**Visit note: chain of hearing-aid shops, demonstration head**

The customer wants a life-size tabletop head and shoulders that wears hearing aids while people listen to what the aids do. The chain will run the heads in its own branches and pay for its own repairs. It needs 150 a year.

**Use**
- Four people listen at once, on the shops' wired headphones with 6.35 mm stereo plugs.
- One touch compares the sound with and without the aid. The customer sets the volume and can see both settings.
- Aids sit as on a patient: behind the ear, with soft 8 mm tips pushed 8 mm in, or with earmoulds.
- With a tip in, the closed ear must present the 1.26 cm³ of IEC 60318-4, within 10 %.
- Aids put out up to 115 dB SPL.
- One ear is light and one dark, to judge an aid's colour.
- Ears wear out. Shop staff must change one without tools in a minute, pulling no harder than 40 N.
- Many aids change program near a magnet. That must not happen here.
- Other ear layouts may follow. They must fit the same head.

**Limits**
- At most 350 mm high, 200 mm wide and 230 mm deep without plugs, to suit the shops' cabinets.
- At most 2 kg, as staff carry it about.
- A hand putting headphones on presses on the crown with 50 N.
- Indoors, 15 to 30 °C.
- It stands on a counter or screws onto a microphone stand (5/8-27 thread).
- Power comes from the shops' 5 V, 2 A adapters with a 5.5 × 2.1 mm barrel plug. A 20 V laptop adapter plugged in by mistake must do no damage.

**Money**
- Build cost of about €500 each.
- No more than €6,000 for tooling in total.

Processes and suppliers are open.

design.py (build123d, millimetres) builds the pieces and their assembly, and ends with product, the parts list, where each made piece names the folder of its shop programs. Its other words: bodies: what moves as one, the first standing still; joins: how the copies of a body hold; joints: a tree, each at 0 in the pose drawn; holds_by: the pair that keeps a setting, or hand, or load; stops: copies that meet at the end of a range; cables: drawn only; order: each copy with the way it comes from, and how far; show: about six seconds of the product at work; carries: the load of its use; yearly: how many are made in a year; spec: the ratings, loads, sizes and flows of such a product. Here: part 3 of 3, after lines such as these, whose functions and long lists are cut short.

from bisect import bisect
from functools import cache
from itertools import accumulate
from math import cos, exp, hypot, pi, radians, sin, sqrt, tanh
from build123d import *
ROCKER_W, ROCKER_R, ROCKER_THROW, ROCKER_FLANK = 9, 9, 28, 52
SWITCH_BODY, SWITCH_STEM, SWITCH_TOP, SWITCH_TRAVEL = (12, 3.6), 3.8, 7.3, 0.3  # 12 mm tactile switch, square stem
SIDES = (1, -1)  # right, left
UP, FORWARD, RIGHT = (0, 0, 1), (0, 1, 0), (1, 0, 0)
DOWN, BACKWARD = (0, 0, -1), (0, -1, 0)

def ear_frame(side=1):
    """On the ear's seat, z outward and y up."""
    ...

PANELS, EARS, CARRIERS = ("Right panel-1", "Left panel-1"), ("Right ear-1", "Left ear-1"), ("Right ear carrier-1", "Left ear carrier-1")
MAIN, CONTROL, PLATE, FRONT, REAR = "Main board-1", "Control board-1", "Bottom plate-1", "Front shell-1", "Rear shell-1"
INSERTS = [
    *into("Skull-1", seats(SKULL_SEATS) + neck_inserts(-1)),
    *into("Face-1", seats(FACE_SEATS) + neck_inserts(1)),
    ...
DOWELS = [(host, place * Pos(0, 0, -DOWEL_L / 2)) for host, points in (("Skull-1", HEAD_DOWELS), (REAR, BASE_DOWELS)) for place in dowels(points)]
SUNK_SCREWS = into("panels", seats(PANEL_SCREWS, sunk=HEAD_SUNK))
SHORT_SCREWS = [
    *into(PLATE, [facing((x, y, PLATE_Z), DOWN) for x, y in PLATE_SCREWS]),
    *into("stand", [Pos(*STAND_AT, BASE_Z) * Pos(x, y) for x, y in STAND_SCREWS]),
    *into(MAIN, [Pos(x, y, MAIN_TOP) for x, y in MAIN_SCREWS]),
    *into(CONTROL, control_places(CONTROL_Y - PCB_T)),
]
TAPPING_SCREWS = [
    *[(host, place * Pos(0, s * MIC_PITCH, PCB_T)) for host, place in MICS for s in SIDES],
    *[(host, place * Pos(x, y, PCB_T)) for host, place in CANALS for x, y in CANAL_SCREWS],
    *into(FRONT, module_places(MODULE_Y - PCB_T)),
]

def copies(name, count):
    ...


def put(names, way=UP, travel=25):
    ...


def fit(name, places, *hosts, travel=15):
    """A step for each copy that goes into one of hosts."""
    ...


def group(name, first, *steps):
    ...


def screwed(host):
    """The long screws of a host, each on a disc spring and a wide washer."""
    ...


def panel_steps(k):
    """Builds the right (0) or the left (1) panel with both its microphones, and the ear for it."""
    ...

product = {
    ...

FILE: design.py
    # M3 screws that bear on plastic take 0.2 N m; the long screws, the set screw and those of the stand socket go in with a thread locker that is safe on plastics.
    "order": [
        # head
        group("face", "Face-1", *fit("Insert", INSERTS, "Face-1")),
        group("head", "Skull-1", *fit("Insert", INSERTS, "Skull-1"), *fit("Dowel", DOWELS, "Skull-1"), put("@face", FORWARD, 60)),
        # front shell with display and controls
        group("controls", CONTROL, put(["Encoder-1", "Encoder shaft-1"], FORWARD), put(["Source switch-1", "Switch stem-1"], FORWARD), put("Display socket-1", FORWARD),
              put("Control socket-2", BACKWARD), put("Button cap-1", FORWARD), put("Control plug-2", BACKWARD)),
        group("front", FRONT, *fit("Insert", INSERTS, FRONT), put("Display gasket-1", BACKWARD, 70),
              put(["Display board-1", "Display glass-1"], BACKWARD, 70), *fit("Tapping screw", TAPPING_SCREWS, FRONT),
              put("@controls", BACKWARD, 70), *fit("Short screw", SHORT_SCREWS, CONTROL), put("Knob-1", FORWARD), put("Set screw-1", DOWN)),
        # bottom plate with stand socket, feet and main board
        group("electronics", MAIN, *[put([jack, sleeve]) for jack, sleeve in zip(copies("Jack", 4), copies("Jack sleeve", 4))], put("Power inlet-1"),
              put(["Power switch-1", "Rocker-1"]), put("Control socket-1"), put("Control plug-1"), put("Harness socket-1"), put("Harness plug-1")),
        group("chassis", PLATE, put(copies("Standoff", 4), DOWN), put("Stand socket-1", DOWN), *fit("Short screw", SHORT_SCREWS, "stand"),
              put(copies("Foot pad", 4), DOWN), put(copies("Foot", 4), DOWN), put(copies("Foot nut", 4)), put("@electronics"), *fit("Short screw", SHORT_SCREWS, MAIN)),
        *panel_steps(0), *panel_steps(1),
        # the bust; the harness lies in the neck before the foam goes round it, and is plugged in and clipped as plate and panels close
        {"put": [REAR]}, *fit("Insert", INSERTS, REAR), *fit("Dowel", DOWELS, REAR), put("@front", FORWARD, 40),
        put("Neck foam-1"), put("Neck foam-2"), put("@head", UP, 40), *screwed("neck"),
        {"put": ["@chassis"], "path": [[0, 10, 0], [0, 0, -45]]}, *fit("Short screw", SHORT_SCREWS, PLATE),
        *[put(f"@{panel}", (side, 0, 0), 60) for side, panel in zip(SIDES, PANELS)], *fit("Panel screw", SUNK_SCREWS, "panels"),
        *[put(f"@{carrier}", Plane(ear_frame(side)).z_dir, 35) for side, carrier in zip(SIDES, CARRIERS)],  # the ears snap in from outside
        put("Power plug-1", BACKWARD), put("Ferrite-1", BACKWARD),  # both come moulded on the adapter's lead
    ],
    "show": [
        {"move": {"power": ROCKER_THROW}, "seconds": 0.5}, {"move": {"power": 0}, "seconds": 0.5}, {"light": True, "seconds": 0.5},
        {"move": {"volume": 270}, "seconds": 1.8}, {"move": {"source": SWITCH_TRAVEL}, "seconds": 0.4}, {"move": {"source": 0}, "seconds": 0.4},
        {"move": {"volume": 90}, "seconds": 1.2}, {"move": {"source": SWITCH_TRAVEL}, "seconds": 0.35}, {"move": {"source": 0}, "seconds": 0.35},
    ],
    "carries": [{"on": ["Skull-1"], "newtons": 50}],  # a hand that puts headphones on
    "spec": {"size": [180, None, 318], "grams": 1720, "volts": 5, "watts": 2.5, "mates": [["Stand socket-1", "5/8-27"]]},
}
